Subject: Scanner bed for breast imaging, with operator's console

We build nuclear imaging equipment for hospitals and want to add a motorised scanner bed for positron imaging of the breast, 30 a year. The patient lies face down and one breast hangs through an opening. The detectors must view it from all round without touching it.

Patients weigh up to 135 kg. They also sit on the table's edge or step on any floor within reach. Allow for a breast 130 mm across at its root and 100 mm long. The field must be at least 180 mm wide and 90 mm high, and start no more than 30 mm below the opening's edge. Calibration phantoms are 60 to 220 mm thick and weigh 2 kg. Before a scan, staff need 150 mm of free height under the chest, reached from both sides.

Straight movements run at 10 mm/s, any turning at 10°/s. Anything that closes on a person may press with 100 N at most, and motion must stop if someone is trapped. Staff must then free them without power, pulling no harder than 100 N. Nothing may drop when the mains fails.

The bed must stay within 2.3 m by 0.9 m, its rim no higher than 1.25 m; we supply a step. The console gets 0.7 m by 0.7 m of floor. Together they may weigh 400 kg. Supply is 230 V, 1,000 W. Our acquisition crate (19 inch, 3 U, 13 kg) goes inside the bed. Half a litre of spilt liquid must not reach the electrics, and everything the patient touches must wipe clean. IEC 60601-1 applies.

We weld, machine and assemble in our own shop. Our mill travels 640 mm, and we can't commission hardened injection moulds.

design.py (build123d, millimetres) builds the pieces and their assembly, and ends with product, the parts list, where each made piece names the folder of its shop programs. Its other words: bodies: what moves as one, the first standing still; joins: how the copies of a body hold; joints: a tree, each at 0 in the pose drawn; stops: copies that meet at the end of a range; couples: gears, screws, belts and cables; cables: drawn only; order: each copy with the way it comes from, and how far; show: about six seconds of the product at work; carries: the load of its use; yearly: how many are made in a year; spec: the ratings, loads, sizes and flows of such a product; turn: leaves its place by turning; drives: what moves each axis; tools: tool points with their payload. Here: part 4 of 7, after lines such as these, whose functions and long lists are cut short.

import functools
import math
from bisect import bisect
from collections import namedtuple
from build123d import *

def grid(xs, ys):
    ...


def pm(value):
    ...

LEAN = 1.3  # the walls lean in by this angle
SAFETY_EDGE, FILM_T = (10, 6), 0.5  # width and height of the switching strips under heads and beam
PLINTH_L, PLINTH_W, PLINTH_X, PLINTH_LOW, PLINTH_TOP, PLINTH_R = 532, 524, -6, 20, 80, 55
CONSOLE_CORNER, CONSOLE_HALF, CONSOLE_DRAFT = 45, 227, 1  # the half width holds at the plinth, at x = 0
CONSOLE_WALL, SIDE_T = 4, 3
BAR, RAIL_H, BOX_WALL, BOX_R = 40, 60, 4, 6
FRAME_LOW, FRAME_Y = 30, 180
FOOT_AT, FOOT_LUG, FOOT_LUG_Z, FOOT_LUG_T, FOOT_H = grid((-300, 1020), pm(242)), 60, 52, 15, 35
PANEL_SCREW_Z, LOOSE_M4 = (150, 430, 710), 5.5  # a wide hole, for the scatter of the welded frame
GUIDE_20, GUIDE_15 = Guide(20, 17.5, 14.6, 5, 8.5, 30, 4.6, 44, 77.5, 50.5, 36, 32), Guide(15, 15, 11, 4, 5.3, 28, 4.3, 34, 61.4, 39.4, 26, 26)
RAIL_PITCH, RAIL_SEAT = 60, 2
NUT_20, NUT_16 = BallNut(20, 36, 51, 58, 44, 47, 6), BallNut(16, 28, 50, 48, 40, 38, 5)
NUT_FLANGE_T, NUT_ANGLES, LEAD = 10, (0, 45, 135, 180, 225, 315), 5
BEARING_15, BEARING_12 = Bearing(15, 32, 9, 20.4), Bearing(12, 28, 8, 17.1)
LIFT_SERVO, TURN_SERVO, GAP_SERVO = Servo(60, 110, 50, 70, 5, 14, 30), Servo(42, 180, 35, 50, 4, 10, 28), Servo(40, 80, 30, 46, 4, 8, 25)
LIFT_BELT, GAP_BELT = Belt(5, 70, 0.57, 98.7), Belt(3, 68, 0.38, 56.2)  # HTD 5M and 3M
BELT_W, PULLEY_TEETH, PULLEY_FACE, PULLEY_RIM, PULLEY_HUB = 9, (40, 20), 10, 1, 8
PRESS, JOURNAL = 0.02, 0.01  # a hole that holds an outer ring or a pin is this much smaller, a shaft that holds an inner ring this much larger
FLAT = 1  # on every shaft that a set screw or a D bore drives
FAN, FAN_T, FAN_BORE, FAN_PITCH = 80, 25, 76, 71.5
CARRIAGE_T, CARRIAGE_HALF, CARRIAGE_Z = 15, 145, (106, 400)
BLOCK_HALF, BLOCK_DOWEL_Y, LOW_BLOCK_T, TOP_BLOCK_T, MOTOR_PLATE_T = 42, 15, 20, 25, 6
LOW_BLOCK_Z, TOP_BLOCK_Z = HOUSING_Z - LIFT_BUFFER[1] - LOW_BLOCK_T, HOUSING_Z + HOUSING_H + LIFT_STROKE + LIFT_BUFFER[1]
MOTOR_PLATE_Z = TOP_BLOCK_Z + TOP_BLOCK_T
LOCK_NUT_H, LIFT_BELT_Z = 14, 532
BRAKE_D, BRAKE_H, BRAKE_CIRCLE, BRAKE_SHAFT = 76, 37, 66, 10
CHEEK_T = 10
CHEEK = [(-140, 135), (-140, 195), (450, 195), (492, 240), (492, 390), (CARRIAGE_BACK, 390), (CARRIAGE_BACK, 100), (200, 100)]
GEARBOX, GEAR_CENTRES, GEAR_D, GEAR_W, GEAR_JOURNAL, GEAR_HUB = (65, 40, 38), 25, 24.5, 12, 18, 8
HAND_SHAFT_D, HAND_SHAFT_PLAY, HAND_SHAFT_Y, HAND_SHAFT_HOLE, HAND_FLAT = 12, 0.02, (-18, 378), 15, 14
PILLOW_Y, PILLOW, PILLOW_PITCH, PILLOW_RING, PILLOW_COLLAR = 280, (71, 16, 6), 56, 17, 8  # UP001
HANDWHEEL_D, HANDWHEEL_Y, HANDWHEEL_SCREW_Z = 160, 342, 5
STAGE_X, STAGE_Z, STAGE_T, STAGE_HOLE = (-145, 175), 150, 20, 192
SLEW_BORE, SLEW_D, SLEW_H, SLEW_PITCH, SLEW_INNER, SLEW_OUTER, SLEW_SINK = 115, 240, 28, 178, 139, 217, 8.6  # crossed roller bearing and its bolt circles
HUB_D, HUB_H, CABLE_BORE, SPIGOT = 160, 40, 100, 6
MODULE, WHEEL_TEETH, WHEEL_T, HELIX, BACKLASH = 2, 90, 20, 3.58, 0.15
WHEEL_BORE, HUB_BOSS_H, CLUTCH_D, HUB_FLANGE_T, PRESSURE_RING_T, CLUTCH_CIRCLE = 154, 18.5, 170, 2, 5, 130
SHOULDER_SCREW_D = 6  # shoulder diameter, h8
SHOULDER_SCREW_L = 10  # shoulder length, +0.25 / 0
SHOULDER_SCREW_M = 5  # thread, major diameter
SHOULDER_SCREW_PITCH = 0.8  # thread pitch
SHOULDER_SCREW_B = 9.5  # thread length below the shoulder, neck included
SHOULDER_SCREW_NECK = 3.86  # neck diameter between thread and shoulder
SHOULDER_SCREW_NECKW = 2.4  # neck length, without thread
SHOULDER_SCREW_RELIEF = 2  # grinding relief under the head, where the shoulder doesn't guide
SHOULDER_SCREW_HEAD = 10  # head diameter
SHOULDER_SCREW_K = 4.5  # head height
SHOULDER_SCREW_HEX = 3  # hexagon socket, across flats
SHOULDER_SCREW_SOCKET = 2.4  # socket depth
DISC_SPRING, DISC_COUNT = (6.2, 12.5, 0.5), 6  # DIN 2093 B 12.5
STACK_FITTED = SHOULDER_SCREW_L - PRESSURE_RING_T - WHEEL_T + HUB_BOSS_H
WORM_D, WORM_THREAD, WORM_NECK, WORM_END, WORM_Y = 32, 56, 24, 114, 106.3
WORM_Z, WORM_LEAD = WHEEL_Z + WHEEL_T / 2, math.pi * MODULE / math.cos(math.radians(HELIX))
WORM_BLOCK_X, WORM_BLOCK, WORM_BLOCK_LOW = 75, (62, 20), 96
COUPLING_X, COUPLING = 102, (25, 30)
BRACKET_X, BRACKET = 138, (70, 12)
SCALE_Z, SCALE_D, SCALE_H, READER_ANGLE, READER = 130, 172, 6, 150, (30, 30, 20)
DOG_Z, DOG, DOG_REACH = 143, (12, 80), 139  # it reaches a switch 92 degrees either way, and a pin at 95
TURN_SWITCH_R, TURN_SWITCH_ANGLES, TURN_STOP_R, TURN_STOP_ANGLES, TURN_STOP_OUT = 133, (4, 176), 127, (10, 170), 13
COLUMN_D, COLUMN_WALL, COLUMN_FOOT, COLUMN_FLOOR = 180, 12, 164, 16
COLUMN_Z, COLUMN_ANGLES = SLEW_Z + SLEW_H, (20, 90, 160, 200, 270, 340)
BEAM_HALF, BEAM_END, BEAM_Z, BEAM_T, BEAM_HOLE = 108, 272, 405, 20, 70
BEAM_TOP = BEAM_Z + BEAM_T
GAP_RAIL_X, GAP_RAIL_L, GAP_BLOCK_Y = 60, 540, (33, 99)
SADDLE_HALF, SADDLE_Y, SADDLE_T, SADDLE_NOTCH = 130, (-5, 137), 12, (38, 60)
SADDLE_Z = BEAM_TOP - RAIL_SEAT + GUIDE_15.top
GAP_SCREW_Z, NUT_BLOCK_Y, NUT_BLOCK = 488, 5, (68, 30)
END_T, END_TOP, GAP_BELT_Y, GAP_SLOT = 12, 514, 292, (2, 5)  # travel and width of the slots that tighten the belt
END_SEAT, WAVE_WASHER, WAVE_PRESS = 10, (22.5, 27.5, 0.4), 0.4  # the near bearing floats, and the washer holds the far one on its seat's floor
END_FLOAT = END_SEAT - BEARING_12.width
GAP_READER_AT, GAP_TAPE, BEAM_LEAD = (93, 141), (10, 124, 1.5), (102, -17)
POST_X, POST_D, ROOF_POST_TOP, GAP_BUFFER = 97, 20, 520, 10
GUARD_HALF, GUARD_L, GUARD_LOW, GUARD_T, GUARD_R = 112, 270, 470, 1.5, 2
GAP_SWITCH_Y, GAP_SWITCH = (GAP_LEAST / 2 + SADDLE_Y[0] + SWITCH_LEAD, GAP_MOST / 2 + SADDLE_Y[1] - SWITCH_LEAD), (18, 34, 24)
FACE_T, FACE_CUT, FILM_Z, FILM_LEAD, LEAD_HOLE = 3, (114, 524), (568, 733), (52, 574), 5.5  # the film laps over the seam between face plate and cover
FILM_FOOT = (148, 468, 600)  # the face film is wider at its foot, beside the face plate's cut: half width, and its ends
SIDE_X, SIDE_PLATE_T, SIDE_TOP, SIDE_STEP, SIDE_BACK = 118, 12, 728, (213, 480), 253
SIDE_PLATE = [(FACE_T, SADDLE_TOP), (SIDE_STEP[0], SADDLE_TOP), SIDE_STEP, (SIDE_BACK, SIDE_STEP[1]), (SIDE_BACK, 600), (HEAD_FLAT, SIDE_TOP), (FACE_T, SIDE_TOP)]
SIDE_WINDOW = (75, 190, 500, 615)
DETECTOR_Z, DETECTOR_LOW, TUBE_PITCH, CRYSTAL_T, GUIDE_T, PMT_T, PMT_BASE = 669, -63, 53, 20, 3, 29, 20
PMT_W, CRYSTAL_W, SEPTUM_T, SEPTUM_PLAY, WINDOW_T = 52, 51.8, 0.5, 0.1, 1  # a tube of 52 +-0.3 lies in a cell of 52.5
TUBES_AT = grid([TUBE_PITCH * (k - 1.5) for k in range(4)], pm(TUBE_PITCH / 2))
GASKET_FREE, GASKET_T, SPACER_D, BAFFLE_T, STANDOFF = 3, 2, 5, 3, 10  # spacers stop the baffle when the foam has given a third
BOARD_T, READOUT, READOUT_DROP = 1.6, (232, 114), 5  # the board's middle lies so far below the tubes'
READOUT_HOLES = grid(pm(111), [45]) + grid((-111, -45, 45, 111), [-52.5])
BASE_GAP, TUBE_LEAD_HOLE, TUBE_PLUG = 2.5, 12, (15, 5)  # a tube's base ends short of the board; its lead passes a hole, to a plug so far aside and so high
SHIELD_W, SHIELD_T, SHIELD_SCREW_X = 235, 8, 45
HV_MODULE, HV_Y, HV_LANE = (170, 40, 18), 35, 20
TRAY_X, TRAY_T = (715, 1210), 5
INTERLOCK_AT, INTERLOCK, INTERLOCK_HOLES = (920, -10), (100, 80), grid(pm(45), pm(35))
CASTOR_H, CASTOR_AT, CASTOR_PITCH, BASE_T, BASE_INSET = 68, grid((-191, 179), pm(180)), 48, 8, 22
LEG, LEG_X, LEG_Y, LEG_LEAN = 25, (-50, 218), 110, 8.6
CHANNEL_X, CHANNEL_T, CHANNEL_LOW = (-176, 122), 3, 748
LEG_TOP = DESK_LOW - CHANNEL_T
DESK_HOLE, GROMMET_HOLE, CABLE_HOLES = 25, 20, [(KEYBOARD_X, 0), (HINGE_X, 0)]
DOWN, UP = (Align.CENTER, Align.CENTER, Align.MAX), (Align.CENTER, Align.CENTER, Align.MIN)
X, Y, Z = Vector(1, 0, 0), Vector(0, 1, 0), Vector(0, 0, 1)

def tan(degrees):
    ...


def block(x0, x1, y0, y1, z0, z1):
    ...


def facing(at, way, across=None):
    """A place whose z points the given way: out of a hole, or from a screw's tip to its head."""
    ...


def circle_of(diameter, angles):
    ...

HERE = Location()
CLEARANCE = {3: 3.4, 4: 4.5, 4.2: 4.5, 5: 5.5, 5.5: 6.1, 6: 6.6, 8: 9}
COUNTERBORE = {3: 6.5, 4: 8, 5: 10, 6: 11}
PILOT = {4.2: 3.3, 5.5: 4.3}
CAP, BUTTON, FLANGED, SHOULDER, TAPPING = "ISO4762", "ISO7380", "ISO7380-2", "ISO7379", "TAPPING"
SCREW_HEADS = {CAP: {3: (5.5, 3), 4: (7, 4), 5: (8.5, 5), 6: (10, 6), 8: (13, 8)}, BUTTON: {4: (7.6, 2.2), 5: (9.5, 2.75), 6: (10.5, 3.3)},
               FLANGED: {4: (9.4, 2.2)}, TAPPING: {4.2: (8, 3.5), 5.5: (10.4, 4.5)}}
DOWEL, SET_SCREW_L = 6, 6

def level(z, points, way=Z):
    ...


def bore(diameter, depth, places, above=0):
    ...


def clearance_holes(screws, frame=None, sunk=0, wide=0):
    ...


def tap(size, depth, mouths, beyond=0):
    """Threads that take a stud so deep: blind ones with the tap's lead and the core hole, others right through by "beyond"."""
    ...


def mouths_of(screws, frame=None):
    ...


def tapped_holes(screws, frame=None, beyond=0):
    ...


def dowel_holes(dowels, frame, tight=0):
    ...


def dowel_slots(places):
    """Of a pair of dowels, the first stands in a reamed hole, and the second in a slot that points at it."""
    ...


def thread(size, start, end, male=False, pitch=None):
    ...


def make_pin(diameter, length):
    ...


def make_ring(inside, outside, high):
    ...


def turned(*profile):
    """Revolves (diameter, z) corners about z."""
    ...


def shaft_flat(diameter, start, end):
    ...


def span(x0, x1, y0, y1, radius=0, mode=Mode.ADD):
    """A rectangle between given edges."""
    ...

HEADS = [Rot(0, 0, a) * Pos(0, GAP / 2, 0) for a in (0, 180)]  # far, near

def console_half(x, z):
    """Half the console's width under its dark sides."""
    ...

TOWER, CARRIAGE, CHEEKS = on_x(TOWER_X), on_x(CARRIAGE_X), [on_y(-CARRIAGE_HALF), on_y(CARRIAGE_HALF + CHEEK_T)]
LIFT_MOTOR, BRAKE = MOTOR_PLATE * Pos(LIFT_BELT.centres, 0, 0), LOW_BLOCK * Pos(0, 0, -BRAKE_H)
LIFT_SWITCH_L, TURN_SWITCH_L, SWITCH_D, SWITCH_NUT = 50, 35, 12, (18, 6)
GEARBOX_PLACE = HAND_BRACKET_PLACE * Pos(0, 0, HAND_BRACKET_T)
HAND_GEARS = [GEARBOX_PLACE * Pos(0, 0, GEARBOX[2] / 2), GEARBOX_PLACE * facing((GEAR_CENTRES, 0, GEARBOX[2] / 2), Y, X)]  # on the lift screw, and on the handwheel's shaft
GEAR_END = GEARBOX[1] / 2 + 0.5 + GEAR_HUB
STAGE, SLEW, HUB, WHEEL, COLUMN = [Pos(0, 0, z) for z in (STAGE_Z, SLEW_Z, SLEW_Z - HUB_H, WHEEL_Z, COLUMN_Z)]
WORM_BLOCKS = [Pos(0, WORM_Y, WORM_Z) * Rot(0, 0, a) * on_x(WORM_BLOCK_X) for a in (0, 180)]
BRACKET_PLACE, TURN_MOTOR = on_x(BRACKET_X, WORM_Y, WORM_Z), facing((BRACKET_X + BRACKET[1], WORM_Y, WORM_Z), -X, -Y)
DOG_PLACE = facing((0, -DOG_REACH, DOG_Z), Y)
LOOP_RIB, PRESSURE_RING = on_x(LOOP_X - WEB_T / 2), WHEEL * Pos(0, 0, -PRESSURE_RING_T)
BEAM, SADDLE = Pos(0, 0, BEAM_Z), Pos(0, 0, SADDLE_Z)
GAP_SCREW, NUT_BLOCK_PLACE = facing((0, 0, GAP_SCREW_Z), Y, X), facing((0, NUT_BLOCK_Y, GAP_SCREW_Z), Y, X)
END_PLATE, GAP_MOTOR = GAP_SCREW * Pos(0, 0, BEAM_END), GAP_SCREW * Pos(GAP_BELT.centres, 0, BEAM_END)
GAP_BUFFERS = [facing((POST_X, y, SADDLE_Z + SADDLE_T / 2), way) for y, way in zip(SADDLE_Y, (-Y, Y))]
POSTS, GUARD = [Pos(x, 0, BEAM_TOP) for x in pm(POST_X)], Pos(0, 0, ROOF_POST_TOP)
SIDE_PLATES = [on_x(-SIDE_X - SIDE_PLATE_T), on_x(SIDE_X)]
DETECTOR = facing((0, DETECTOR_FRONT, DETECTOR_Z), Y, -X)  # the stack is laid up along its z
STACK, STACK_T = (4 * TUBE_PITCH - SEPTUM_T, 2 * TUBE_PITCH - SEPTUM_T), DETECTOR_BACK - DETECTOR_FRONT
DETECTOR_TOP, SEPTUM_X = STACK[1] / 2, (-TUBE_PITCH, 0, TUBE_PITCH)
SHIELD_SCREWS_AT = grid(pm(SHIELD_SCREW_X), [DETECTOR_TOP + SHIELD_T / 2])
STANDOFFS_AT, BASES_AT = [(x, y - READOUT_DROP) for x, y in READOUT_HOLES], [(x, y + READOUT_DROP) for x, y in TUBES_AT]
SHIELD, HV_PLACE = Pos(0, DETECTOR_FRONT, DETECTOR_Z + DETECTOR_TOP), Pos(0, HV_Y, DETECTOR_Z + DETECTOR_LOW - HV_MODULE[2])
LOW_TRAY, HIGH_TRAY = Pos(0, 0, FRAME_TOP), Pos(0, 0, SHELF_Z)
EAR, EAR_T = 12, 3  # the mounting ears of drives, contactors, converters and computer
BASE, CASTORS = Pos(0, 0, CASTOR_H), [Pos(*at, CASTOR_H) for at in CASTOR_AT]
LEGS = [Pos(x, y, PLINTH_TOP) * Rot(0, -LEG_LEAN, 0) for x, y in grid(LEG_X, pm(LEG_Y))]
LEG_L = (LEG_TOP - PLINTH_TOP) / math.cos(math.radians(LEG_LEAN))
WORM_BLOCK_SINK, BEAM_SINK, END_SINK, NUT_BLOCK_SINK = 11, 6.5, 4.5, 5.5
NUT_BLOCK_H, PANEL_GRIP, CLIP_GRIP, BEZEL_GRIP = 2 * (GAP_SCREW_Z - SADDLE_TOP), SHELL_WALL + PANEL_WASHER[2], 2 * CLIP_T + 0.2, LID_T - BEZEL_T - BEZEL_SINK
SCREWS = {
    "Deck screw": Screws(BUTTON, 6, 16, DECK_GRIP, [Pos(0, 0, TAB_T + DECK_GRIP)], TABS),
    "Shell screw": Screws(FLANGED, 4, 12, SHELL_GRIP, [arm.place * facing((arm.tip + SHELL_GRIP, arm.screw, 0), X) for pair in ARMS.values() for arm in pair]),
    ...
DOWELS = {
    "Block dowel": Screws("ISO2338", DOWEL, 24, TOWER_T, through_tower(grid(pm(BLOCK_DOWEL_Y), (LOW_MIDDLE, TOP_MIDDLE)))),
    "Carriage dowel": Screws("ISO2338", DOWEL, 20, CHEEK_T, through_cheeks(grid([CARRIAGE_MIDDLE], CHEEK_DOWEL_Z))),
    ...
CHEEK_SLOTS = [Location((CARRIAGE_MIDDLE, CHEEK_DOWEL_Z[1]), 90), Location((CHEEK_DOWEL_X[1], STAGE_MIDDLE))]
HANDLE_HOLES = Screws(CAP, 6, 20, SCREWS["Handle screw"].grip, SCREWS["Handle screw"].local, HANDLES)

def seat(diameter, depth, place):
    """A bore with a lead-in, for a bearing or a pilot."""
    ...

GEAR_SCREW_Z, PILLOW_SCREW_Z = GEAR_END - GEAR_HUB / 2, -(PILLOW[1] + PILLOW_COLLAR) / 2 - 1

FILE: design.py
HAND_FLATS = [(z - HAND_FLAT / 2, z + HAND_FLAT / 2) for z in (GEAR_SCREW_Z, PILLOW_Y + PILLOW_SCREW_Z, HANDWHEEL_Y + HANDWHEEL_SCREW_Z)]


def make_hand_shaft():
    with BuildPart() as shaft:
        with Locations((0, 0, HAND_SHAFT_Y[0])):
            Cylinder((HAND_SHAFT_D - HAND_SHAFT_PLAY) / 2, HAND_SHAFT_Y[1] - HAND_SHAFT_Y[0], align=UP)
        chamfer(shaft.edges().filter_by(GeomType.CIRCLE), 0.5)
        for ends in HAND_FLATS:
            shaft_flat(HAND_SHAFT_D, *ends)
    return shaft.part


def make_cheek():
    with BuildPart() as cheek:
        with BuildSketch() as outline:
            Polygon(*CHEEK[::-1], align=None)
            fillet(outline.vertices(), 5)
            dowel_slots(CHEEK_SLOTS)
        extrude(amount=CHEEK_T)
        for name in ("Carriage screw", "Stage screw"):
            clearance_holes(SCREWS[name], CHEEKS[0])
        for name in ("Carriage dowel", "Stage dowel"):
            dowel_holes(DOWELS[name], CHEEKS[0])
    return cheek.part


# ---------------------------------------------------------------- Turn
def make_stage_plate():
    with BuildPart() as stage:
        with BuildSketch():
            span(*STAGE_X, *pm(CARRIAGE_HALF))
            Circle(STAGE_HOLE / 2, mode=Mode.SUBTRACT)
            with Locations(*circle_of(2 * TURN_SWITCH_R, TURN_SWITCH_ANGLES)):
                Circle(SWITCH_D / 2, mode=Mode.SUBTRACT)  # M12 x 1
        extrude(amount=STAGE_T)
        bore(SLEW_D + 0.1, RAIL_SEAT, [Pos(0, 0, STAGE_T)])
        tapped_holes(SCREWS["Slew screw"], STAGE, beyond=STAGE_T)
        for name in ("Stage screw", "Worm block screw", "Reader screw", "Clamp screw"):
            tapped_holes(SCREWS[name], STAGE)
        clearance_holes(SCREWS["Bracket screw"])
        for name in ("Stage dowel", "Turn stop"):
            dowel_holes(DOWELS[name], STAGE, PRESS)
    return stage.part


def make_hub():
    """The wheel turns on its boss when the clutch slips; the scale ring lies on its flange, and keeps the true angle."""
    spigot, boss, top, low = SLEW_BORE - 0.05, WHEEL_BORE - 0.05, HUB_H + SPIGOT, -HUB_BOSS_H
    with BuildPart() as hub:
        turned((CABLE_BORE + 2, low), (boss - 1, low), (boss, low + 0.5), (boss, 0), (CLUTCH_D, 0), (CLUTCH_D, HUB_FLANGE_T), (HUB_D, HUB_FLANGE_T), (HUB_D, HUB_H - 0.5), (HUB_D - 1, HUB_H),
               (spigot, HUB_H), (spigot, top - 0.5), (spigot - 1, top), (CABLE_BORE + 2, top), (CABLE_BORE, top - 1), (CABLE_BORE, low + 1))
        clearance_holes(SCREWS["Hub screw"], HUB)
        tapped_holes(SCREWS["Wheel screw"])
        bore(DOG[0] - PRESS, DOG[1] + 1, [HUB.inverse() * DOG_PLACE * Rot(180, 0, 0)])
    return hub.part


def make_pressure_ring():
    """Slides on the shoulders of its screws, and clears the heads of the hub's."""
    with BuildPart() as ring:
        add(make_ring(CABLE_BORE + 4, CLUTCH_D, PRESSURE_RING_T))
        clearance_holes(SCREWS["Wheel screw"], PRESSURE_RING, wide=SHOULDER_SCREW_D + 0.4)
        bore(SCREW_HEADS[CAP][8][0] + 1, 0, SCREWS["Hub screw"].seen_from(PRESSURE_RING), above=2 * PRESSURE_RING_T)
    return ring.part


def wheel_section(z):
    """Involute teeth, turned as far as the helix has come at z; a gap faces the worm."""
    pitch_r = MODULE * WHEEL_TEETH / 2 / math.cos(math.radians(HELIX))
    pressure = math.atan(tan(20) / math.cos(math.radians(HELIX)))
    involute = lambda a: math.tan(a) - a
    half = lambda r: math.pi / 2 / WHEEL_TEETH - BACKLASH / 2 / pitch_r + involute(pressure) - involute(math.acos(pitch_r * math.cos(pressure) / r))
    radii, edges = (pitch_r - 1.25 * MODULE, pitch_r, pitch_r + MODULE), []
    middle = lambda k: 2 * math.pi * k / WHEEL_TEETH + (z - WHEEL_T / 2) * tan(HELIX) / pitch_r
    flank = lambda k, side: [Vector(r * math.cos(middle(k) + side * half(r)), r * math.sin(middle(k) + side * half(r)), z) for r in radii]
    for k in range(WHEEL_TEETH):
        rise, fall = flank(k, -1), flank(k, 1)[::-1]
        edges += [Edge.make_three_point_arc(*rise), Edge.make_line(rise[-1], fall[0]), Edge.make_three_point_arc(*fall), Edge.make_line(fall[-1], flank(k + 1, -1)[0])]
    return Wire(edges)


def make_worm_wheel():
    with BuildPart() as wheel:
        add(Solid.make_loft([wheel_section(0), wheel_section(WHEEL_T)], ruled=True))
        seat(WHEEL_BORE, WHEEL_T, Pos(0, 0, WHEEL_T))
    return wheel.part


JOURNAL_15, JOURNAL_12 = BEARING_15.bore + JOURNAL, BEARING_12.bore + JOURNAL
WORM_ROOT, WORM_TIP, WORM_GROOVE = WORM_D - 2.5 * MODULE, WORM_D + 2 * MODULE, 1.5  # the groove's width at its root


def worm_profile():
    """Diameters and lengths of the worm's blank."""
    shoulder, journal, end = WORM_BLOCK_X, WORM_BLOCK_X + BEARING_15.width + 1, WORM_THREAD / 2
    half = [(WORM_TIP, end - 2), (WORM_NECK, end + 4), (WORM_NECK, shoulder - 8), (20, shoulder - 6), (20, shoulder), (JOURNAL_15, shoulder), (JOURNAL_15, journal - 0.5), (BEARING_15.bore - 1, journal)]
    drive = [(TURN_SERVO.shaft, journal), (TURN_SERVO.shaft, WORM_END - 0.5), (TURN_SERVO.shaft - 1, WORM_END), (0, WORM_END)]
    return [(0, -journal), *[(d, -z) for d, z in half[::-1]], *half, *drive]


def make_worm():
    """One start, right-handed; a crest faces the wheel at z = 0."""
    out = WORM_TIP / 2 + 0.5
    wide = WORM_GROOVE / 2 + (out - WORM_ROOT / 2) * tan(20)
    with BuildSketch(Plane.XZ) as groove:
        Polygon((WORM_ROOT / 2, -WORM_GROOVE / 2), (out, -wide), (out, wide), (WORM_ROOT / 2, WORM_GROOVE / 2), align=None)
    one_turn = sweep(groove.sketch, Helix(WORM_LEAD, WORM_LEAD, WORM_D / 2), is_frenet=True)
    with BuildPart() as worm:
        turned(*worm_profile())
        for k in range(-6, 6):
            add(one_turn.moved(Pos(0, 0, (k + 0.5) * WORM_LEAD)), mode=Mode.SUBTRACT)
        shaft_flat(TURN_SERVO.shaft, COUPLING_X - 2, WORM_END)
    return worm.part


def make_worm_block():
    """The play of its screws, 0.3 each way, sets the backlash and takes up the bearings."""
    with BuildPart() as body:
        with BuildSketch():
            span(*pm(WORM_BLOCK[0] / 2), WORM_BLOCK_LOW - WORM_Z, STAGE_Z - WORM_Z)
            Circle(BEARING_15.outside / 2 - 3, mode=Mode.SUBTRACT)
        extrude(amount=WORM_BLOCK[1])
        seat(BEARING_15.outside - PRESS, BEARING_15.width, Rot(180, 0, 0))
        clearance_holes(SCREWS["Worm block screw"], WORM_BLOCKS[0], sunk=WORM_BLOCK_SINK)
    return body.part


def make_motor_bracket():
    with BuildPart() as bracket:
        with BuildSketch():
            span(*pm(BRACKET[0] / 2), -TURN_SERVO.square / 2 - 4, STAGE_Z - WORM_Z)
        extrude(amount=BRACKET[1])
        seat(TURN_SERVO.pilot, BRACKET[1], Pos(0, 0, BRACKET[1]))
        clearance_holes(SCREWS["Turn motor screw"], BRACKET_PLACE)
        tapped_holes(SCREWS["Bracket screw"], BRACKET_PLACE)
    return bracket.part


COLUMN_H = BEAM_Z + RAIL_SEAT - COLUMN_Z


def make_column():
    """Hollow, for the cables; its foot bears on the bearing's inner ring only."""
    spigot, inside = SLEW_BORE - 0.05, COLUMN_D - 2 * COLUMN_WALL
    with BuildPart() as column:
        turned((CABLE_BORE + 2, -SPIGOT), (spigot - 1, -SPIGOT), (spigot, 0.5 - SPIGOT), (spigot, 0), (COLUMN_FOOT, 0), (COLUMN_FOOT, 2), (COLUMN_D - 1, 2), (COLUMN_D, 2.5),
               (COLUMN_D, COLUMN_H - 0.5), (COLUMN_D - 1, COLUMN_H), (inside + 1, COLUMN_H), (inside, COLUMN_H - 0.5), (inside, COLUMN_FLOOR),
               (CABLE_BORE + 2, COLUMN_FLOOR), (CABLE_BORE, COLUMN_FLOOR - 1), (CABLE_BORE, 1 - SPIGOT))
        clearance_holes(SCREWS["Column screw"])
        tapped_holes(SCREWS["Beam screw"], COLUMN)
    return column.part


# ---------------------------------------------------------------- Gap
def make_beam():
    with BuildPart() as beam:
        with BuildSketch():
            Rectangle(2 * BEAM_HALF, 2 * BEAM_END)
            Circle(BEAM_HOLE / 2, mode=Mode.SUBTRACT)
            with Locations(*grid(pm(BEAM_LEAD[0]), BEAM_LEAD[1:])):
                Circle(LEAD_HOLE / 2, mode=Mode.SUBTRACT)
        extrude(amount=BEAM_T)
        with BuildSketch(Plane.XY.offset(BEAM_T)), Locations(*grid(pm(GAP_RAIL_X), [0])):
            Rectangle(GUIDE_15.width + 0.1, 2 * GAP_RAIL_L)
        extrude(amount=-RAIL_SEAT, mode=Mode.SUBTRACT)
        bore(COLUMN_D + 0.1, 0, [HERE], above=RAIL_SEAT)
        for name in ("Beam screw", "Post screw"):
            clearance_holes(SCREWS[name], BEAM, sunk=BEAM_SINK)
        for name in ("Gap rail screw", "End plate screw", "Gap switch screw", "Clip screw", "Earth screw"):
            tapped_holes(SCREWS[name], BEAM)
    return beam.part


def make_saddle():
    with BuildPart() as saddle:
        with BuildSketch():
            span(*pm(SADDLE_HALF), *SADDLE_Y, 3)
            span(-SADDLE_NOTCH[0], *SADDLE_NOTCH, 2 * SADDLE_Y[1], 12, mode=Mode.SUBTRACT)  # the cables come up here
        extrude(amount=SADDLE_T)
        for name in ("Saddle screw", "Head screw"):
            clearance_holes(SCREWS[name], SADDLE)
        tapped_holes(SCREWS["Nut block screw"], SADDLE, beyond=SADDLE_T)
        tap(4, GAP_BUFFER, [SADDLE.inverse() * buffer for buffer in GAP_BUFFERS])
        dowel_holes(DOWELS["Head dowel"], SADDLE)
    return saddle.part


def make_nut_block():
    with BuildPart() as body:
        Box(NUT_BLOCK[0], NUT_BLOCK_H, NUT_BLOCK[1], align=UP)
        seat(NUT_16.body, NUT_BLOCK[1], Rot(180, 0, 0))
        tapped_holes(SCREWS["Gap nut screw"])
        clearance_holes(SCREWS["Nut block screw"], NUT_BLOCK_PLACE, sunk=NUT_BLOCK_SINK)
    return body.part


GAP_MOTOR_HOLE = GAP_SERVO.pilot + GAP_SLOT[0] + 0.5
GAP_SLOTS_AT = [(GAP_BELT.centres + x, y) for x, y in circle_of(GAP_SERVO.circle, range(45, 360, 90))]


def make_end_plate():
    """Both ends have the motor's slots; its y points down."""
    with BuildPart() as plate:
        with BuildSketch() as outline:
            span(*pm(BEAM_HALF), GAP_SCREW_Z - END_TOP, GAP_SCREW_Z - BEAM_Z)
            fillet(outline.vertices().group_by(Axis.Y)[0], 8)
            Circle(BEARING_12.outside / 2 - 3, mode=Mode.SUBTRACT)
            with Locations((GAP_BELT.centres, 0)):
                Circle(GAP_MOTOR_HOLE / 2, mode=Mode.SUBTRACT)
        extrude(amount=END_T)
        for width, depth in ((GAP_SLOT[1], END_T), (COUNTERBORE[GAP_SERVO.bolt], END_SINK)):
            with BuildSketch(Plane.XY.offset(END_T)), Locations(*GAP_SLOTS_AT):
                SlotCenterToCenter(GAP_SLOT[0], width)
            extrude(amount=-depth, mode=Mode.SUBTRACT)
        seat(BEARING_12.outside, END_SEAT, Rot(180, 0, 0))
        clearance_holes(SCREWS["End plate screw"], END_PLATE)
    return plate.part


def make_stop_post():
    """Stops a saddle at the least gap, and carries the guard."""
    with BuildPart() as post:
        Cylinder(POST_D / 2, ROOF_POST_TOP - BEAM_TOP, align=UP)
        chamfer(post.edges().filter_by(GeomType.CIRCLE), 0.5)
        for name in ("Post screw", "Guard screw"):
            tapped_holes(SCREWS[name])
    return post.part


def channel_section(half, depth, thickness, radius, lean=0):
    """A sheet folded down at both sides. The underside of its web lies on y = 0, where its flanges' outsides are so far from the middle."""
    tip = Vector(half + depth * tan(lean), -depth)
    inner = tip - Vector(thickness, 0).rotate(Axis.Z, lean)
    right = [(half - thickness * tan(lean), thickness), (tip.X, tip.Y), (inner.X, inner.Y), (inner.X + inner.Y * tan(lean), 0)]
    with BuildSketch() as section:
        Polygon(*[(-x, y) for x, y in right], *right[::-1], align=None)
        fillet(section.vertices().group_by(Axis.Y)[-1], radius + thickness)
        fillet([v for v in section.vertices() if abs(v.Y) < 1e-6 and abs(abs(v.X) - right[3][0]) < 1e-6], radius)
    return section.sketch

def make_guard():
    """Roofs screw and rails between the heads."""
    with BuildPart() as guard:
        extrude(Plane.XZ * channel_section(GUARD_HALF, ROOF_POST_TOP - GUARD_LOW, GUARD_T, GUARD_R), amount=GUARD_L / 2, both=True)
        clearance_holes(SCREWS["Guard screw"], GUARD)
    return guard.part


# ---------------------------------------------------------------- Inside a head
def make_side_plate():
    with BuildPart() as plate:
        with BuildSketch() as outline:
            Polygon(*SIDE_PLATE, align=None)
            fillet([v for v in outline.vertices() if (v.X, v.Y) == SIDE_STEP], 9)
            span(*SIDE_WINDOW, 15, mode=Mode.SUBTRACT)
        extrude(amount=SIDE_PLATE_T)
        clearance_holes(SCREWS["Detector screw"], SIDE_PLATES[0])
        for name in ("Head screw", "Cover screw"):
            tapped_holes(SCREWS[name], SIDE_PLATES[0])
        tapped_holes(SCREWS["Rail clamp screw"], SIDE_PLATES[0], beyond=SIDE_PLATE_T)
        for name in ("Clip screw", "Earth screw"):
            tapped_holes(SCREWS[name], HEADS[0] * SIDE_PLATES[0], beyond=SIDE_PLATE_T)
        dowel_holes(DOWELS["Head dowel"], SIDE_PLATES[0], PRESS)
    return plate.part


STANDOFF_STUD = 10


def make_detector_frame():
    """A light-tight wall under and beside crystals and tubes, with relieved corners; the window closes its front, and the shield its top."""
    with BuildPart() as frame:
        with BuildSketch():
            span(*pm(SIDE_X), DETECTOR_LOW, DETECTOR_TOP)
            span(*pm(STACK[0] / 2), -DETECTOR_TOP, STACK[1], mode=Mode.SUBTRACT)
            with Locations(*grid(pm(STACK[0] / 2 - 4), [4 - STACK[1] / 2])):
                Circle(6.5, mode=Mode.SUBTRACT)
        extrude(amount=STACK_T)
        for name in ("Detector screw", "HV screw"):
            tapped_holes(SCREWS[name], DETECTOR)
        tap(3, STANDOFF_STUD - GASKET_T - BAFFLE_T, level(STACK_T, STANDOFFS_AT))
    return frame.part


def make_window():
    """Bonded all round to frame and shield with black silicone; it keeps light and liquid from the crystals."""
    with BuildPart() as window:
        with BuildSketch():
            span(*pm(SIDE_X - 0.5), DETECTOR_LOW, DETECTOR_TOP + SHIELD_T, 1)
        extrude(amount=WINDOW_T)
    return window.part


def septum(length, slots):
    """The septa slot into each other, and give each tube a cell of its own."""
    with BuildPart() as strip:
        with BuildSketch():
            span(*pm(length / 2 - SEPTUM_PLAY), 0, STACK_T)
            with Locations(*grid(slots, [STACK_T])):
                Rectangle(SEPTUM_T + SEPTUM_PLAY, STACK_T + 2 * SEPTUM_PLAY, mode=Mode.SUBTRACT)
        extrude(amount=SEPTUM_T)
    return strip.part


def make_long_septum():
    return septum(STACK[0], SEPTUM_X)


def make_cross_septum():
    return septum(STACK[1], [0])


def stack_cover(thickness, window, hole):
    with BuildPart() as sheet:
        with BuildSketch():
            span(*pm(SIDE_X - 0.5), DETECTOR_LOW + 0.5, DETECTOR_TOP + SHIELD_T, 2)
            with Locations(*TUBES_AT):
                RectangleRounded(window, window, 0.5, mode=Mode.SUBTRACT)
            with Locations(*STANDOFFS_AT, *SHIELD_SCREWS_AT):
                Circle(hole / 2, mode=Mode.SUBTRACT)
        extrude(amount=thickness)
    return sheet.part


def make_gasket():
    """Black foam, drawn at its free thickness; it seals against frame and shield, and holds the tubes forward."""
    return stack_cover(GASKET_FREE, PMT_BASE, SPACER_D + 0.2)


def make_baffle():
    return stack_cover(BAFFLE_T, PMT_BASE + 2, CLEARANCE[3])


def bare_board(size, holes):
    with BuildPart() as board:
        with BuildSketch():
            RectangleRounded(*size, 2)
            with Locations(*holes):
                Circle(1.6, mode=Mode.SUBTRACT)
        extrude(amount=BOARD_T)
    return board.part


def make_readout_board():
    with BuildPart() as board:
        add(bare_board(READOUT, READOUT_HOLES))
        with Locations(*BASES_AT):
            Cylinder(TUBE_LEAD_HOLE / 2, BOARD_T, align=UP, mode=Mode.SUBTRACT)
    return board.part


# ---------------------------------------------------------------- Trays
def tray_blank():
    with BuildPart() as tray:
        with BuildSketch():
            span(*TRAY_X, *pm(FRAME_Y + BAR / 2), 5)
        extrude(amount=TRAY_T)
        clearance_holes(SCREWS["Tray screw"], wide=LOOSE_M4)
    return tray.part


def make_supply_tray():
    with BuildPart() as tray:
        add(tray_blank())
        for name in ("Transformer screw", "Motion supply screw", "Detector supply screw"):
            clearance_holes(SCREWS[name], LOW_TRAY)
        for name in ("Drive screw", "Contactor screw", "Module screw", "Earth screw", "Earth bar screw"):
            tapped_holes(SCREWS[name], LOW_TRAY, beyond=TRAY_T)
        tap(3, TRAY_T, [Pos(*INTERLOCK_AT) * at for at in level(TRAY_T, INTERLOCK_HOLES)], beyond=1)
    return tray.part


def make_crate_tray():
    with BuildPart() as tray:
        add(tray_blank())
        clearance_holes(SCREWS["Crate screw"], HIGH_TRAY)
    return tray.part


def make_interlock_board():
    return bare_board(INTERLOCK, INTERLOCK_HOLES)


# ---------------------------------------------------------------- Console frame
def make_console_base():
    with BuildPart() as base:
        with BuildSketch(), Locations((PLINTH_X, 0)):
            RectangleRounded(PLINTH_L - 2 * BASE_INSET, PLINTH_W - 2 * BASE_INSET, PLINTH_R - BASE_INSET + 2)
        extrude(amount=BASE_T)
        clearance_holes(SCREWS["Leg screw"], BASE)
        for name in ("Castor screw", "Cabinet lug screw", "Computer screw"):
            tapped_holes(SCREWS[name], BASE, beyond=BASE_T)
    return base.part


def make_leg():
    """All four lean alike, and have the back panel's holes."""
    half, rise = LEG / 2, LEG / 2 * tan(LEG_LEAN)
    with BuildPart() as leg:
        with BuildSketch(Plane.XZ):
            Polygon((-half, rise), (half, -rise), (half, LEG_L - rise), (-half, LEG_L + rise), align=None)
        extrude(amount=half, both=True)
        for name in ("Leg screw", "Channel screw", "Back screw"):
            tapped_holes(SCREWS[name], LEGS[-1])
    return leg.part


CHANNEL_HALF = console_half(0, LEG_TOP) - CONSOLE_WALL


def make_channel():
    """Bears the desk; its flanges follow the sides, and the handles are screwed to them."""
    section = channel_section(CHANNEL_HALF, LEG_TOP - CHANNEL_LOW, CHANNEL_T, CHANNEL_T, LEAN)
    with BuildPart() as channel:
        extrude(Plane.YZ.rotated((0, 0, CONSOLE_DRAFT)) * section, amount=PLINTH_L / 2, both=True)
        add(block(*CHANNEL_X, 0, PLINTH_W, -100, 100), mode=Mode.INTERSECT)
        mirror(about=Plane.XZ)
        bore(GROMMET_HOLE, 1, level(0, CABLE_HOLES), above=CHANNEL_T + 1)
        for screws in (SCREWS["Channel screw"], SCREWS["Desk screw"], SCREWS["Hinge screw"], HANDLE_HOLES):
            clearance_holes(screws, Pos(0, 0, LEG_TOP))
    return channel.part


# ---------------------------------------------------------------- Bought parts
BUFFER_STUD = 10


def rail_section(guide, play=0):
    w, waist, h = guide.width / 2 + play, guide.waist / 2 + play, guide.height
    right = [(w, 0), (w, 0.25 * h), (waist, 0.4 * h), (waist, 0.6 * h), (w, 0.75 * h), (w, h + play)]
    with BuildSketch(Plane.YZ) as section:
        Polygon(*right, *[(-y, z) for y, z in right[::-1]], align=None)
    return section.sketch


def make_rail(guide, length, screws):
    with BuildPart() as rail:
        extrude(rail_section(guide), amount=length / 2, both=True)
        bore(CLEARANCE[guide.screw], guide.height, screws.local)
        bore(SCREW_HEADS[CAP][guide.screw][0] + 1, 0, screws.local, above=guide.sink)
    return rail.part


def make_guide_block(guide, screws):
    with BuildPart() as body:
        add(block(*pm(guide.steel_l / 2), *pm(guide.block_w / 2), guide.gap, guide.top))
        add(block(*pm(guide.block_l / 2), *pm(guide.block_w / 2 - 0.5), guide.gap, guide.top - 1))  # end caps and wipers
        extrude(rail_section(guide, 0.03), amount=guide.block_l, both=True, mode=Mode.SUBTRACT)
        bore(guide.screw, guide.screw + 1, mouths_of(screws))
    return body.part


def make_ball_nut(nut):
    with BuildPart() as body:
        with BuildSketch():
            Circle(nut.flange / 2)
            Rectangle(nut.flange, nut.flats, mode=Mode.INTERSECT)
            with Locations(*circle_of(nut.circle, NUT_ANGLES)):
                Circle(CLEARANCE[nut.bolt] / 2, mode=Mode.SUBTRACT)
        extrude(amount=-NUT_FLANGE_T)
        Cylinder(nut.body / 2 - 0.01, nut.length - NUT_FLANGE_T, align=UP)
        Cylinder(nut.screw / 2 + 0.03, 2 * nut.length, mode=Mode.SUBTRACT)
    return body.part


LIFT_SHAFT, GAP_SHAFT, PULLEY_END = 12, 10, PULLEY_FACE / 2 + PULLEY_RIM + PULLEY_HUB
LIFT_THREAD = (LOW_BLOCK_Z + LOW_BLOCK_T, MOTOR_PLATE_Z - 2 * BEARING_15.width)
BRAKE_HUB = (30, 20, 34)  # diameter, and its ends above the brake's underside


def make_lift_screw():
    """Its ends are machined to the drawing; z is the height above the floor."""
    low, high = LIFT_THREAD
    foot, journal, nut_end, end = LOW_BLOCK_Z - BRAKE_H + 10, low - BEARING_15.width - 1, MOTOR_PLATE_Z + LOCK_NUT_H + 1, HAND_GEARS[0].position.Z + GEAR_END
    with BuildPart() as screw:
        turned((0, foot), (BRAKE_SHAFT, foot), (BRAKE_SHAFT, journal), (JOURNAL_15, journal), (JOURNAL_15, low), (NUT_20.screw, low), (NUT_20.screw, high),
               (JOURNAL_15, high), (JOURNAL_15, MOTOR_PLATE_Z - 1), (BEARING_15.bore, MOTOR_PLATE_Z - 1), (BEARING_15.bore, nut_end), (LIFT_SHAFT, nut_end), (LIFT_SHAFT, end), (0, end))
        shaft_flat(BRAKE_SHAFT, foot, LOW_BLOCK_Z)
        shaft_flat(LIFT_SHAFT, LIFT_BELT_Z, end)
    return screw.part


def make_gap_screw():
    """Right-handed at the far head, left-handed at the near one."""
    far, journal, end = BEAM_END + END_FLOAT, BEARING_12.width + 1, GAP_BELT_Y + PULLEY_END
    with BuildPart() as screw:
        turned((0, -BEAM_END - journal), (JOURNAL_12, -BEAM_END - journal), (JOURNAL_12, -BEAM_END), (NUT_16.screw, -BEAM_END), (NUT_16.screw, far),
               (JOURNAL_12, far), (JOURNAL_12, far + journal), (GAP_SHAFT, far + journal), (GAP_SHAFT, end), (0, end))
        shaft_flat(GAP_SHAFT, GAP_BELT_Y, end)
    return screw.part


def make_wave_washer():
    """Drawn a little higher than its room, which begins at z = 0."""
    inside, outside, thickness = WAVE_WASHER
    swing, length = (END_FLOAT + WAVE_PRESS - thickness) / 2, (inside + outside) / 4
    wave = [(length * k / 8, (END_FLOAT + WAVE_PRESS) / 2 + 0.03 + swing * math.cos(math.pi * k / 4)) for k in range(-10, 11)]
    with BuildPart() as washer:
        with BuildSketch(Plane.XZ):
            with BuildLine():
                under, over = [Spline([(x, z + side) for x, z in wave]) for side in pm(thickness / 2)]
                Line(under @ 0, over @ 0)
                Line(under @ 1, over @ 1)
            make_face()
        extrude(amount=outside, both=True)
        add(Pos(0, 0, -END_FLOAT) * make_ring(inside, outside, 3 * END_FLOAT), mode=Mode.INTERSECT)
    return washer.part


def make_gap_tape():
    with BuildPart() as tape:
        Box(*GAP_TAPE, align=DOWN)
    return tape.part


def make_pull_dowel():
    with BuildPart() as pin:
        add(make_pin(DOWEL, DOWELS["Head dowel"].length))
        bore(4, 6, [Rot(180, 0, 0)])
    return pin.part


def make_lock_nut():
    with BuildPart() as nut:
        Cylinder(10, LOCK_NUT_H, align=UP)
        with BuildSketch(Plane.XY.offset(MOTOR_PLATE_T + 1)):
            RegularPolygon(11, 6, major_radius=False)
        extrude(amount=LOCK_NUT_H - MOTOR_PLATE_T - 1)
        Cylinder(BEARING_15.bore / 2, LOCK_NUT_H, align=UP, mode=Mode.SUBTRACT)
    return nut.part


def make_inner_ring(bearing):
    return make_ring(bearing.bore, bearing.split, bearing.width)


def make_outer_ring(bearing):
    return make_ring(bearing.split + 0.5, bearing.outside, bearing.width)


def make_slew_outer():
    with BuildPart() as ring:
        add(make_ring(SLEW_PITCH + 0.2, SLEW_D, SLEW_H))
        clearance_holes(SCREWS["Slew screw"])
        bore(14, 0, SCREWS["Slew screw"].local, above=SLEW_SINK)
    return ring.part


SLEW_HOLES = circle_of(SLEW_INNER, range(0, 360, 30))


def make_slew_inner():
    with BuildPart() as ring:
        add(make_ring(SLEW_BORE, SLEW_PITCH - 0.2, SLEW_H))
        bore(8, SLEW_H, level(SLEW_H, SLEW_HOLES))
    return ring.part


def servo_plug(servo):
    """Where its cable leaves."""
    return Vector(servo.square / 2 + 10, 0, 15 - servo.length)


def make_servo(servo, screws):
    """Flange on z = 0; the plug at the back."""
    with BuildPart() as case:
        with BuildSketch():
            RectangleRounded(servo.square, servo.square, 2)
        extrude(amount=-12)
        with BuildSketch() as section:
            Rectangle(servo.square, servo.square)
            chamfer(section.vertices(), servo.square / 6)
        extrude(amount=-servo.length)
        Cylinder(servo.pilot / 2 - 0.01, 2.5, align=UP)
        with Locations(facing(servo_plug(servo), X)):
            Cylinder(7, 11, align=DOWN)
        bore(servo.shaft + 0.06, 30, [HERE], above=3)
        bore(servo.bolt, screws.length - screws.grip + 1, mouths_of(screws))
    return case.part


def make_servo_shaft(servo):
    with BuildPart() as shaft:
        with Locations((0, 0, servo.reach)):
            Cylinder(servo.shaft / 2, servo.reach + 29.97, align=DOWN)
        shaft_flat(servo.shaft, 6, servo.reach)
    return shaft.part


def pitch_radius(belt, teeth):
    return belt.pitch * teeth / 2 / math.pi


def set_screw_on(shaft, z):
    """A set screw whose tip bears on a shaft's flat."""
    return facing((shaft / 2 - FLAT + SET_SCREW_L, 0, z), X)


def set_screw_thread(shaft, z):
    return thread(4, (shaft / 2, 0, z), (shaft / 2 + SET_SCREW_L, 0, z))


PULLEY_SCREW_Z = PULLEY_END - PULLEY_HUB / 2


def make_pulley(belt, teeth, shaft):
    """The belt's middle lies on z = 0, the hub above."""
    r = pitch_radius(belt, teeth) - belt.land
    with BuildPart() as pulley:
        with BuildSketch():
            Circle(r)
            with PolarLocations(r - 0.1 * belt.pitch, teeth):
                Circle(0.32 * belt.pitch, mode=Mode.SUBTRACT)
        extrude(amount=PULLEY_FACE / 2, both=True)
        with Locations(*[(0, 0, z) for z in pm((PULLEY_FACE + PULLEY_RIM) / 2)]):
            Cylinder(r + 0.6 * belt.pitch, PULLEY_RIM)
        with Locations((0, 0, PULLEY_END)):
            Cylinder(shaft / 2 + SET_SCREW_L, PULLEY_HUB, align=DOWN)
        Cylinder(shaft / 2, 2 * PULLEY_END, mode=Mode.SUBTRACT)
        bore(4, shaft / 2 + SET_SCREW_L - FLAT, [set_screw_on(shaft, PULLEY_SCREW_Z)], above=2)
    return pulley.part


def make_belt(belt):
    """Round the large pulley at the origin and the small one along x."""
    large, small = [pitch_radius(belt, teeth) for teeth in PULLEY_TEETH]
    slope = (large - small) / belt.centres

    def loop(out):
        a, b = [Vector(x + (r + out) * slope, (r + out) * math.sqrt(1 - slope ** 2)) for x, r in ((0, large), (belt.centres, small))]
        below = lambda p: Vector(p.X, -p.Y)
        return Wire([Edge.make_three_point_arc(a, (-large - out, 0), below(a)), Edge.make_line(below(a), below(b)),
                     Edge.make_three_point_arc(below(b), (belt.centres + small + out, 0), b), Edge.make_line(b, a)])

    line = loop(0)
    first = line.param_at_point((-large, 0))
    stations = [(first + k / belt.teeth) % 1 for k in range(belt.teeth)]
    teeth = [line @ s + Z.cross(line % s) * (belt.land + 0.08 * belt.pitch) for s in stations]
    with BuildPart() as band:
        with BuildSketch():
            add(Face(loop(0.24 * belt.pitch), [loop(-belt.land)]))
            with Locations(*teeth):
                Circle(0.29 * belt.pitch)
        extrude(amount=BELT_W / 2, both=True)
    return band.part


def make_brake():
    with BuildPart() as case:
        Cylinder(BRAKE_D / 2, BRAKE_H, align=UP)
        bore(BRAKE_SHAFT + 4, BRAKE_H, [Pos(0, 0, BRAKE_H)])
        bore(BRAKE_HUB[0] + 0.4, BRAKE_H - BRAKE_HUB[1] + 0.2, [Pos(0, 0, BRAKE_H)])
        clearance_holes(SCREWS["Brake screw"], BRAKE)
    return case.part


def make_brake_hub():
    with BuildPart() as hub:
        with BuildSketch(Plane.XY.offset(BRAKE_HUB[1])):
            Circle(BRAKE_HUB[0] / 2)
            Circle(BRAKE_SHAFT / 2, mode=Mode.SUBTRACT)
            span(BRAKE_SHAFT / 2 - FLAT, BRAKE_SHAFT, *pm(BRAKE_SHAFT / 2))
        extrude(amount=BRAKE_HUB[2] - BRAKE_HUB[1])
    return hub.part


def make_gearbox():
    screws = SCREWS["Gearbox screw"]
    with BuildPart() as case:
        with Locations((GEAR_CENTRES / 2, 0)):
            add(make_case(GEARBOX))
        with Locations(*[GEARBOX_PLACE.inverse() * gear for gear in HAND_GEARS]):
            Cylinder(GEAR_JOURNAL / 2 + 0.03, 2 * GEAR_END, mode=Mode.SUBTRACT)
            Cylinder(GEAR_CENTRES / 2 + 0.1, GEAR_W + 0.1, mode=Mode.SUBTRACT)
        bore(screws.size, screws.length - screws.grip + 1, mouths_of(screws))
    return case.part


def make_hand_gear():
    """On its hollow shaft; the teeth are left out"""
    with BuildPart() as gear:
        Cylinder(GEAR_D / 2, GEAR_W)
        Cylinder(GEAR_JOURNAL / 2, GEARBOX[2] - 1)
        with Locations((0, 0, GEAR_END)):
            Cylinder(GEAR_JOURNAL / 2, GEAR_END, align=DOWN)
            Cylinder(HAND_SHAFT_D / 2 + SET_SCREW_L, GEAR_HUB, align=DOWN)
        Cylinder(HAND_SHAFT_D / 2, 2 * GEAR_END, mode=Mode.SUBTRACT)
        bore(4, HAND_SHAFT_D / 2 + SET_SCREW_L - FLAT, [set_screw_on(HAND_SHAFT_D, GEAR_SCREW_Z)], above=2)
    return gear.part


def make_pillow_block():
    length, width, foot = PILLOW
    with BuildPart() as housing:
        with BuildSketch(Plane.XZ):
            span(*pm(length / 2), 0, foot)
            span(*pm(GEARBOX[2] / 2), 0, GEARBOX[2] / 2)
            with Locations((0, GEARBOX[2] / 2)):
                Circle(GEARBOX[2] / 2)
                Circle(PILLOW_RING / 2 + 0.05, mode=Mode.SUBTRACT)
        extrude(amount=width / 2, both=True)
        clearance_holes(SCREWS["Pillow screw"])
    return housing.part


def make_pillow_ring():
    with BuildPart() as ring:
        Cylinder(PILLOW_RING / 2, PILLOW[1] + 2)
        with Locations((0, 0, PILLOW_SCREW_Z)):
            Cylinder(HAND_SHAFT_D / 2 + SET_SCREW_L, PILLOW_COLLAR)
        Cylinder(HAND_SHAFT_D / 2, 3 * PILLOW[1], mode=Mode.SUBTRACT)
        bore(4, HAND_SHAFT_D / 2 + SET_SCREW_L - FLAT, [set_screw_on(HAND_SHAFT_D, PILLOW_SCREW_Z)], above=2)
    return ring.part


def make_handwheel():
    """A solid disc, with its handle folded in. It runs free of its hub until it is pushed in; both are drawn as one"""
    rim, hub = HANDWHEEL_D - 36, HAND_SHAFT_D + 2 * SET_SCREW_L
    with BuildPart() as wheel:
        turned((HAND_SHAFT_D, 0), (hub, 0), (hub, 10), (40, 12), (40, 22), (rim, 26), (rim + 4, 22), (HANDWHEEL_D, 22), (HANDWHEEL_D, 44), (rim + 4, 44), (rim, 31), (40, 28), (36, 40), (0, 40),
               (0, HAND_SHAFT_Y[1] - HANDWHEEL_Y + 1), (HAND_SHAFT_D, HAND_SHAFT_Y[1] - HANDWHEEL_Y + 1))
        fillet(wheel.edges().filter_by(GeomType.CIRCLE).group_by(SortBy.RADIUS)[-1], 7)
        with Locations(facing((0, 22, 36), Y)):
            Cylinder(8, rim / 2 - 18, align=UP)
        bore(4, HAND_SHAFT_D / 2 + SET_SCREW_L - FLAT, [set_screw_on(HAND_SHAFT_D, HANDWHEEL_SCREW_Z)], above=2)
    return wheel.part


def make_shoulder_screw_screw():
    down = (Align.CENTER, Align.CENTER, Align.MAX)
    with BuildPart() as screw:
        with Locations((0, 0, SHOULDER_SCREW_L + SHOULDER_SCREW_K)):
            Cylinder(SHOULDER_SCREW_HEAD / 2, SHOULDER_SCREW_K, align=down)
        chamfer(screw.edges().group_by(Axis.Z)[-1], 0.04 * SHOULDER_SCREW_HEAD)
        with BuildSketch(Plane.XY.offset(SHOULDER_SCREW_L + SHOULDER_SCREW_K)):
            RegularPolygon(SHOULDER_SCREW_HEX / 2, 6, major_radius=False)
        extrude(amount=-SHOULDER_SCREW_SOCKET, mode=Mode.SUBTRACT)
        with Locations((0, 0, SHOULDER_SCREW_L)):
            Cylinder(0.47 * SHOULDER_SCREW_D, SHOULDER_SCREW_RELIEF, align=down)
        with Locations((0, 0, SHOULDER_SCREW_L - SHOULDER_SCREW_RELIEF)):
            Cylinder(SHOULDER_SCREW_D / 2, SHOULDER_SCREW_L - SHOULDER_SCREW_RELIEF, align=down)  # the ground shoulder
        chamfer(screw.edges().group_by(Axis.Z)[0], 0.03 * SHOULDER_SCREW_D)
        Cylinder(SHOULDER_SCREW_NECK / 2, SHOULDER_SCREW_NECKW, align=down)
        with Locations((0, 0, -SHOULDER_SCREW_NECKW)):
            Cylinder(SHOULDER_SCREW_M / 2, SHOULDER_SCREW_B - SHOULDER_SCREW_NECKW, align=down)  # the thread, at its major diameter
        chamfer(screw.edges().group_by(Axis.Z)[0], 0.6 * SHOULDER_SCREW_PITCH)
    return screw.part


def make_wheel_spring():
    """Disc springs, turn about; drawn as one piece at the fitted height"""
    inside, outside, thickness = DISC_SPRING
    step = STACK_FITTED / DISC_COUNT
    wedges = lambda edge, root, ks: [corner for k in ks for corner in ((edge, k * step - step + thickness), (root, k * step), (edge, k * step + step - thickness))]
    with BuildPart() as stack:
        turned((inside, 0), (outside, 0), *wedges(outside, inside + 1, range(2, DISC_COUNT, 2)), (outside, STACK_FITTED), (inside, STACK_FITTED), *wedges(inside, outside - 1, range(1, DISC_COUNT, 2))[::-1])
    return stack.part


COUPLING_SCREW_Z = (5, COUPLING[1] - 5)


def make_coupling():
    (d, length), shaft = COUPLING, TURN_SERVO.shaft
    with BuildPart() as coupling:
        turned((shaft, 0), (d, 0), (d, 10), (d - 5, 11), (d - 5, length - 11), (d, length - 10), (d, length), (shaft, length))
        bore(4, shaft / 2 + SET_SCREW_L - FLAT, [set_screw_on(shaft, z) for z in COUPLING_SCREW_Z], above=5)
    return coupling.part


def make_buffer(diameter, high, size, socket=0):
    """Rubber on a stud; with a tapped hole in its free end if it is a mount."""
    with BuildPart() as buffer:
        Cylinder(diameter / 2, high, align=UP)
        Cylinder(size / 2, BUFFER_STUD, align=DOWN)
        if socket:
            bore(size, socket, [Pos(0, 0, high)])
    return buffer.part


def make_switch(length):
    with BuildPart() as switch:
        turned((0, 0), (SWITCH_D, 0), (SWITCH_D, -length), (8, -length), (7, -length - 6), (0, -length - 6))
    return switch.part


def make_gap_switch():
    """It senses upward, at the origin."""
    width, length, high = GAP_SWITCH
    with BuildPart() as switch:
        add(block(*pm(width / 2), -6, length - 6, 0, SCREWS["Gap switch screw"].grip))
        Box(width, 12, high, align=UP)
        clearance_holes(SCREWS["Gap switch screw"])
    return switch.part


def make_reader():
    with BuildPart() as reader:
        add(block(0, READER[0], *pm(READER[1] / 2), -READER[2], 0))
        clearance_holes(SCREWS["Reader screw"])
    return reader.part


def make_foot():
    with BuildPart() as foot:
        turned((0, 0), (80, 0), (80, 5), (30, 20), (18, 22), (16, FOOT_H), (16, FOOT_H + 80), (0, FOOT_H + 80))
        with BuildSketch(Plane.XY.offset(FOOT_H)):
            RegularPolygon(12, 6, major_radius=False)
        extrude(amount=-9)
        with BuildSketch(Plane.XY.offset(FOOT_H + 80)):  # set from above, by a hexagon key
            RegularPolygon(4, 6, major_radius=False)
        extrude(amount=-8, mode=Mode.SUBTRACT)
    return foot.part


def make_fan():
    """Frame, struts, hub and blades; the outlet lies on z = 0."""
    with BuildPart() as fan:
        with BuildSketch():
            RectangleRounded(FAN, FAN, 4)
            Circle(FAN_BORE / 2, mode=Mode.SUBTRACT)
            with GridLocations(FAN_PITCH, FAN_PITCH, 2, 2):
                Circle(PILOT[5.5] / 2, mode=Mode.SUBTRACT)
        extrude(amount=FAN_T)
        with PolarLocations(FAN_BORE / 4 + 0.5, 4):
            Box(FAN_BORE / 2, 3, 3, align=UP)
        Cylinder(17.5, FAN_T - 2, align=UP)
        with PolarLocations(26, 7), Locations(Pos(0, 0, 13) * Rot(45, 0, 0)):
            Box(20, 16, 1)
    return fan.part


def make_crystal_block():
    with BuildPart() as crystals:
        Box(CRYSTAL_W, CRYSTAL_W, CRYSTAL_T, align=UP)
    return crystals.part


def make_light_guide():
    with BuildPart() as guide:
        Box(CRYSTAL_W, CRYSTAL_W, GUIDE_T, align=UP)
    return guide.part


def make_photomultiplier():
    with BuildPart() as tube:
        Box(PMT_W, PMT_W, PMT_T, align=UP)
        with BuildSketch(Plane.XY.offset(PMT_T)):  # divider and position network
            RectangleRounded(PMT_BASE, PMT_BASE, 1)
        extrude(amount=GASKET_T + BAFFLE_T + STANDOFF - BASE_GAP)
    return tube.part


def make_top_shield():
    """Stops 85% of the chest's 511 keV radiation."""
    with BuildPart() as shield:
        Box(SHIELD_W, STACK_T, SHIELD_T, align=(Align.CENTER, Align.MIN, Align.MIN))
        tapped_holes(SCREWS["Baffle screw"], SHIELD)
    return shield.part


def make_hv_module():
    with BuildPart() as module:
        add(make_case(HV_MODULE))
        with Locations((0, 0, HV_MODULE[2])):
            Box(HV_MODULE[0] + 2 * EAR, HV_MODULE[1] - 10, EAR_T, align=DOWN)
        clearance_holes(SCREWS["HV screw"])
    return module.part


def make_contact_film():
    with BuildPart() as film:
        with BuildSketch():
            span(*pm(SIDE_X), *FILM_Z, 5)
            span(*pm(FILM_FOOT[0]), *FILM_FOOT[1:], 5)
            span(*pm(FACE_CUT[0] + 3), SADDLE_Z, FACE_CUT[1] + 3, mode=Mode.SUBTRACT)
        extrude(amount=FILM_T)
    return film.part
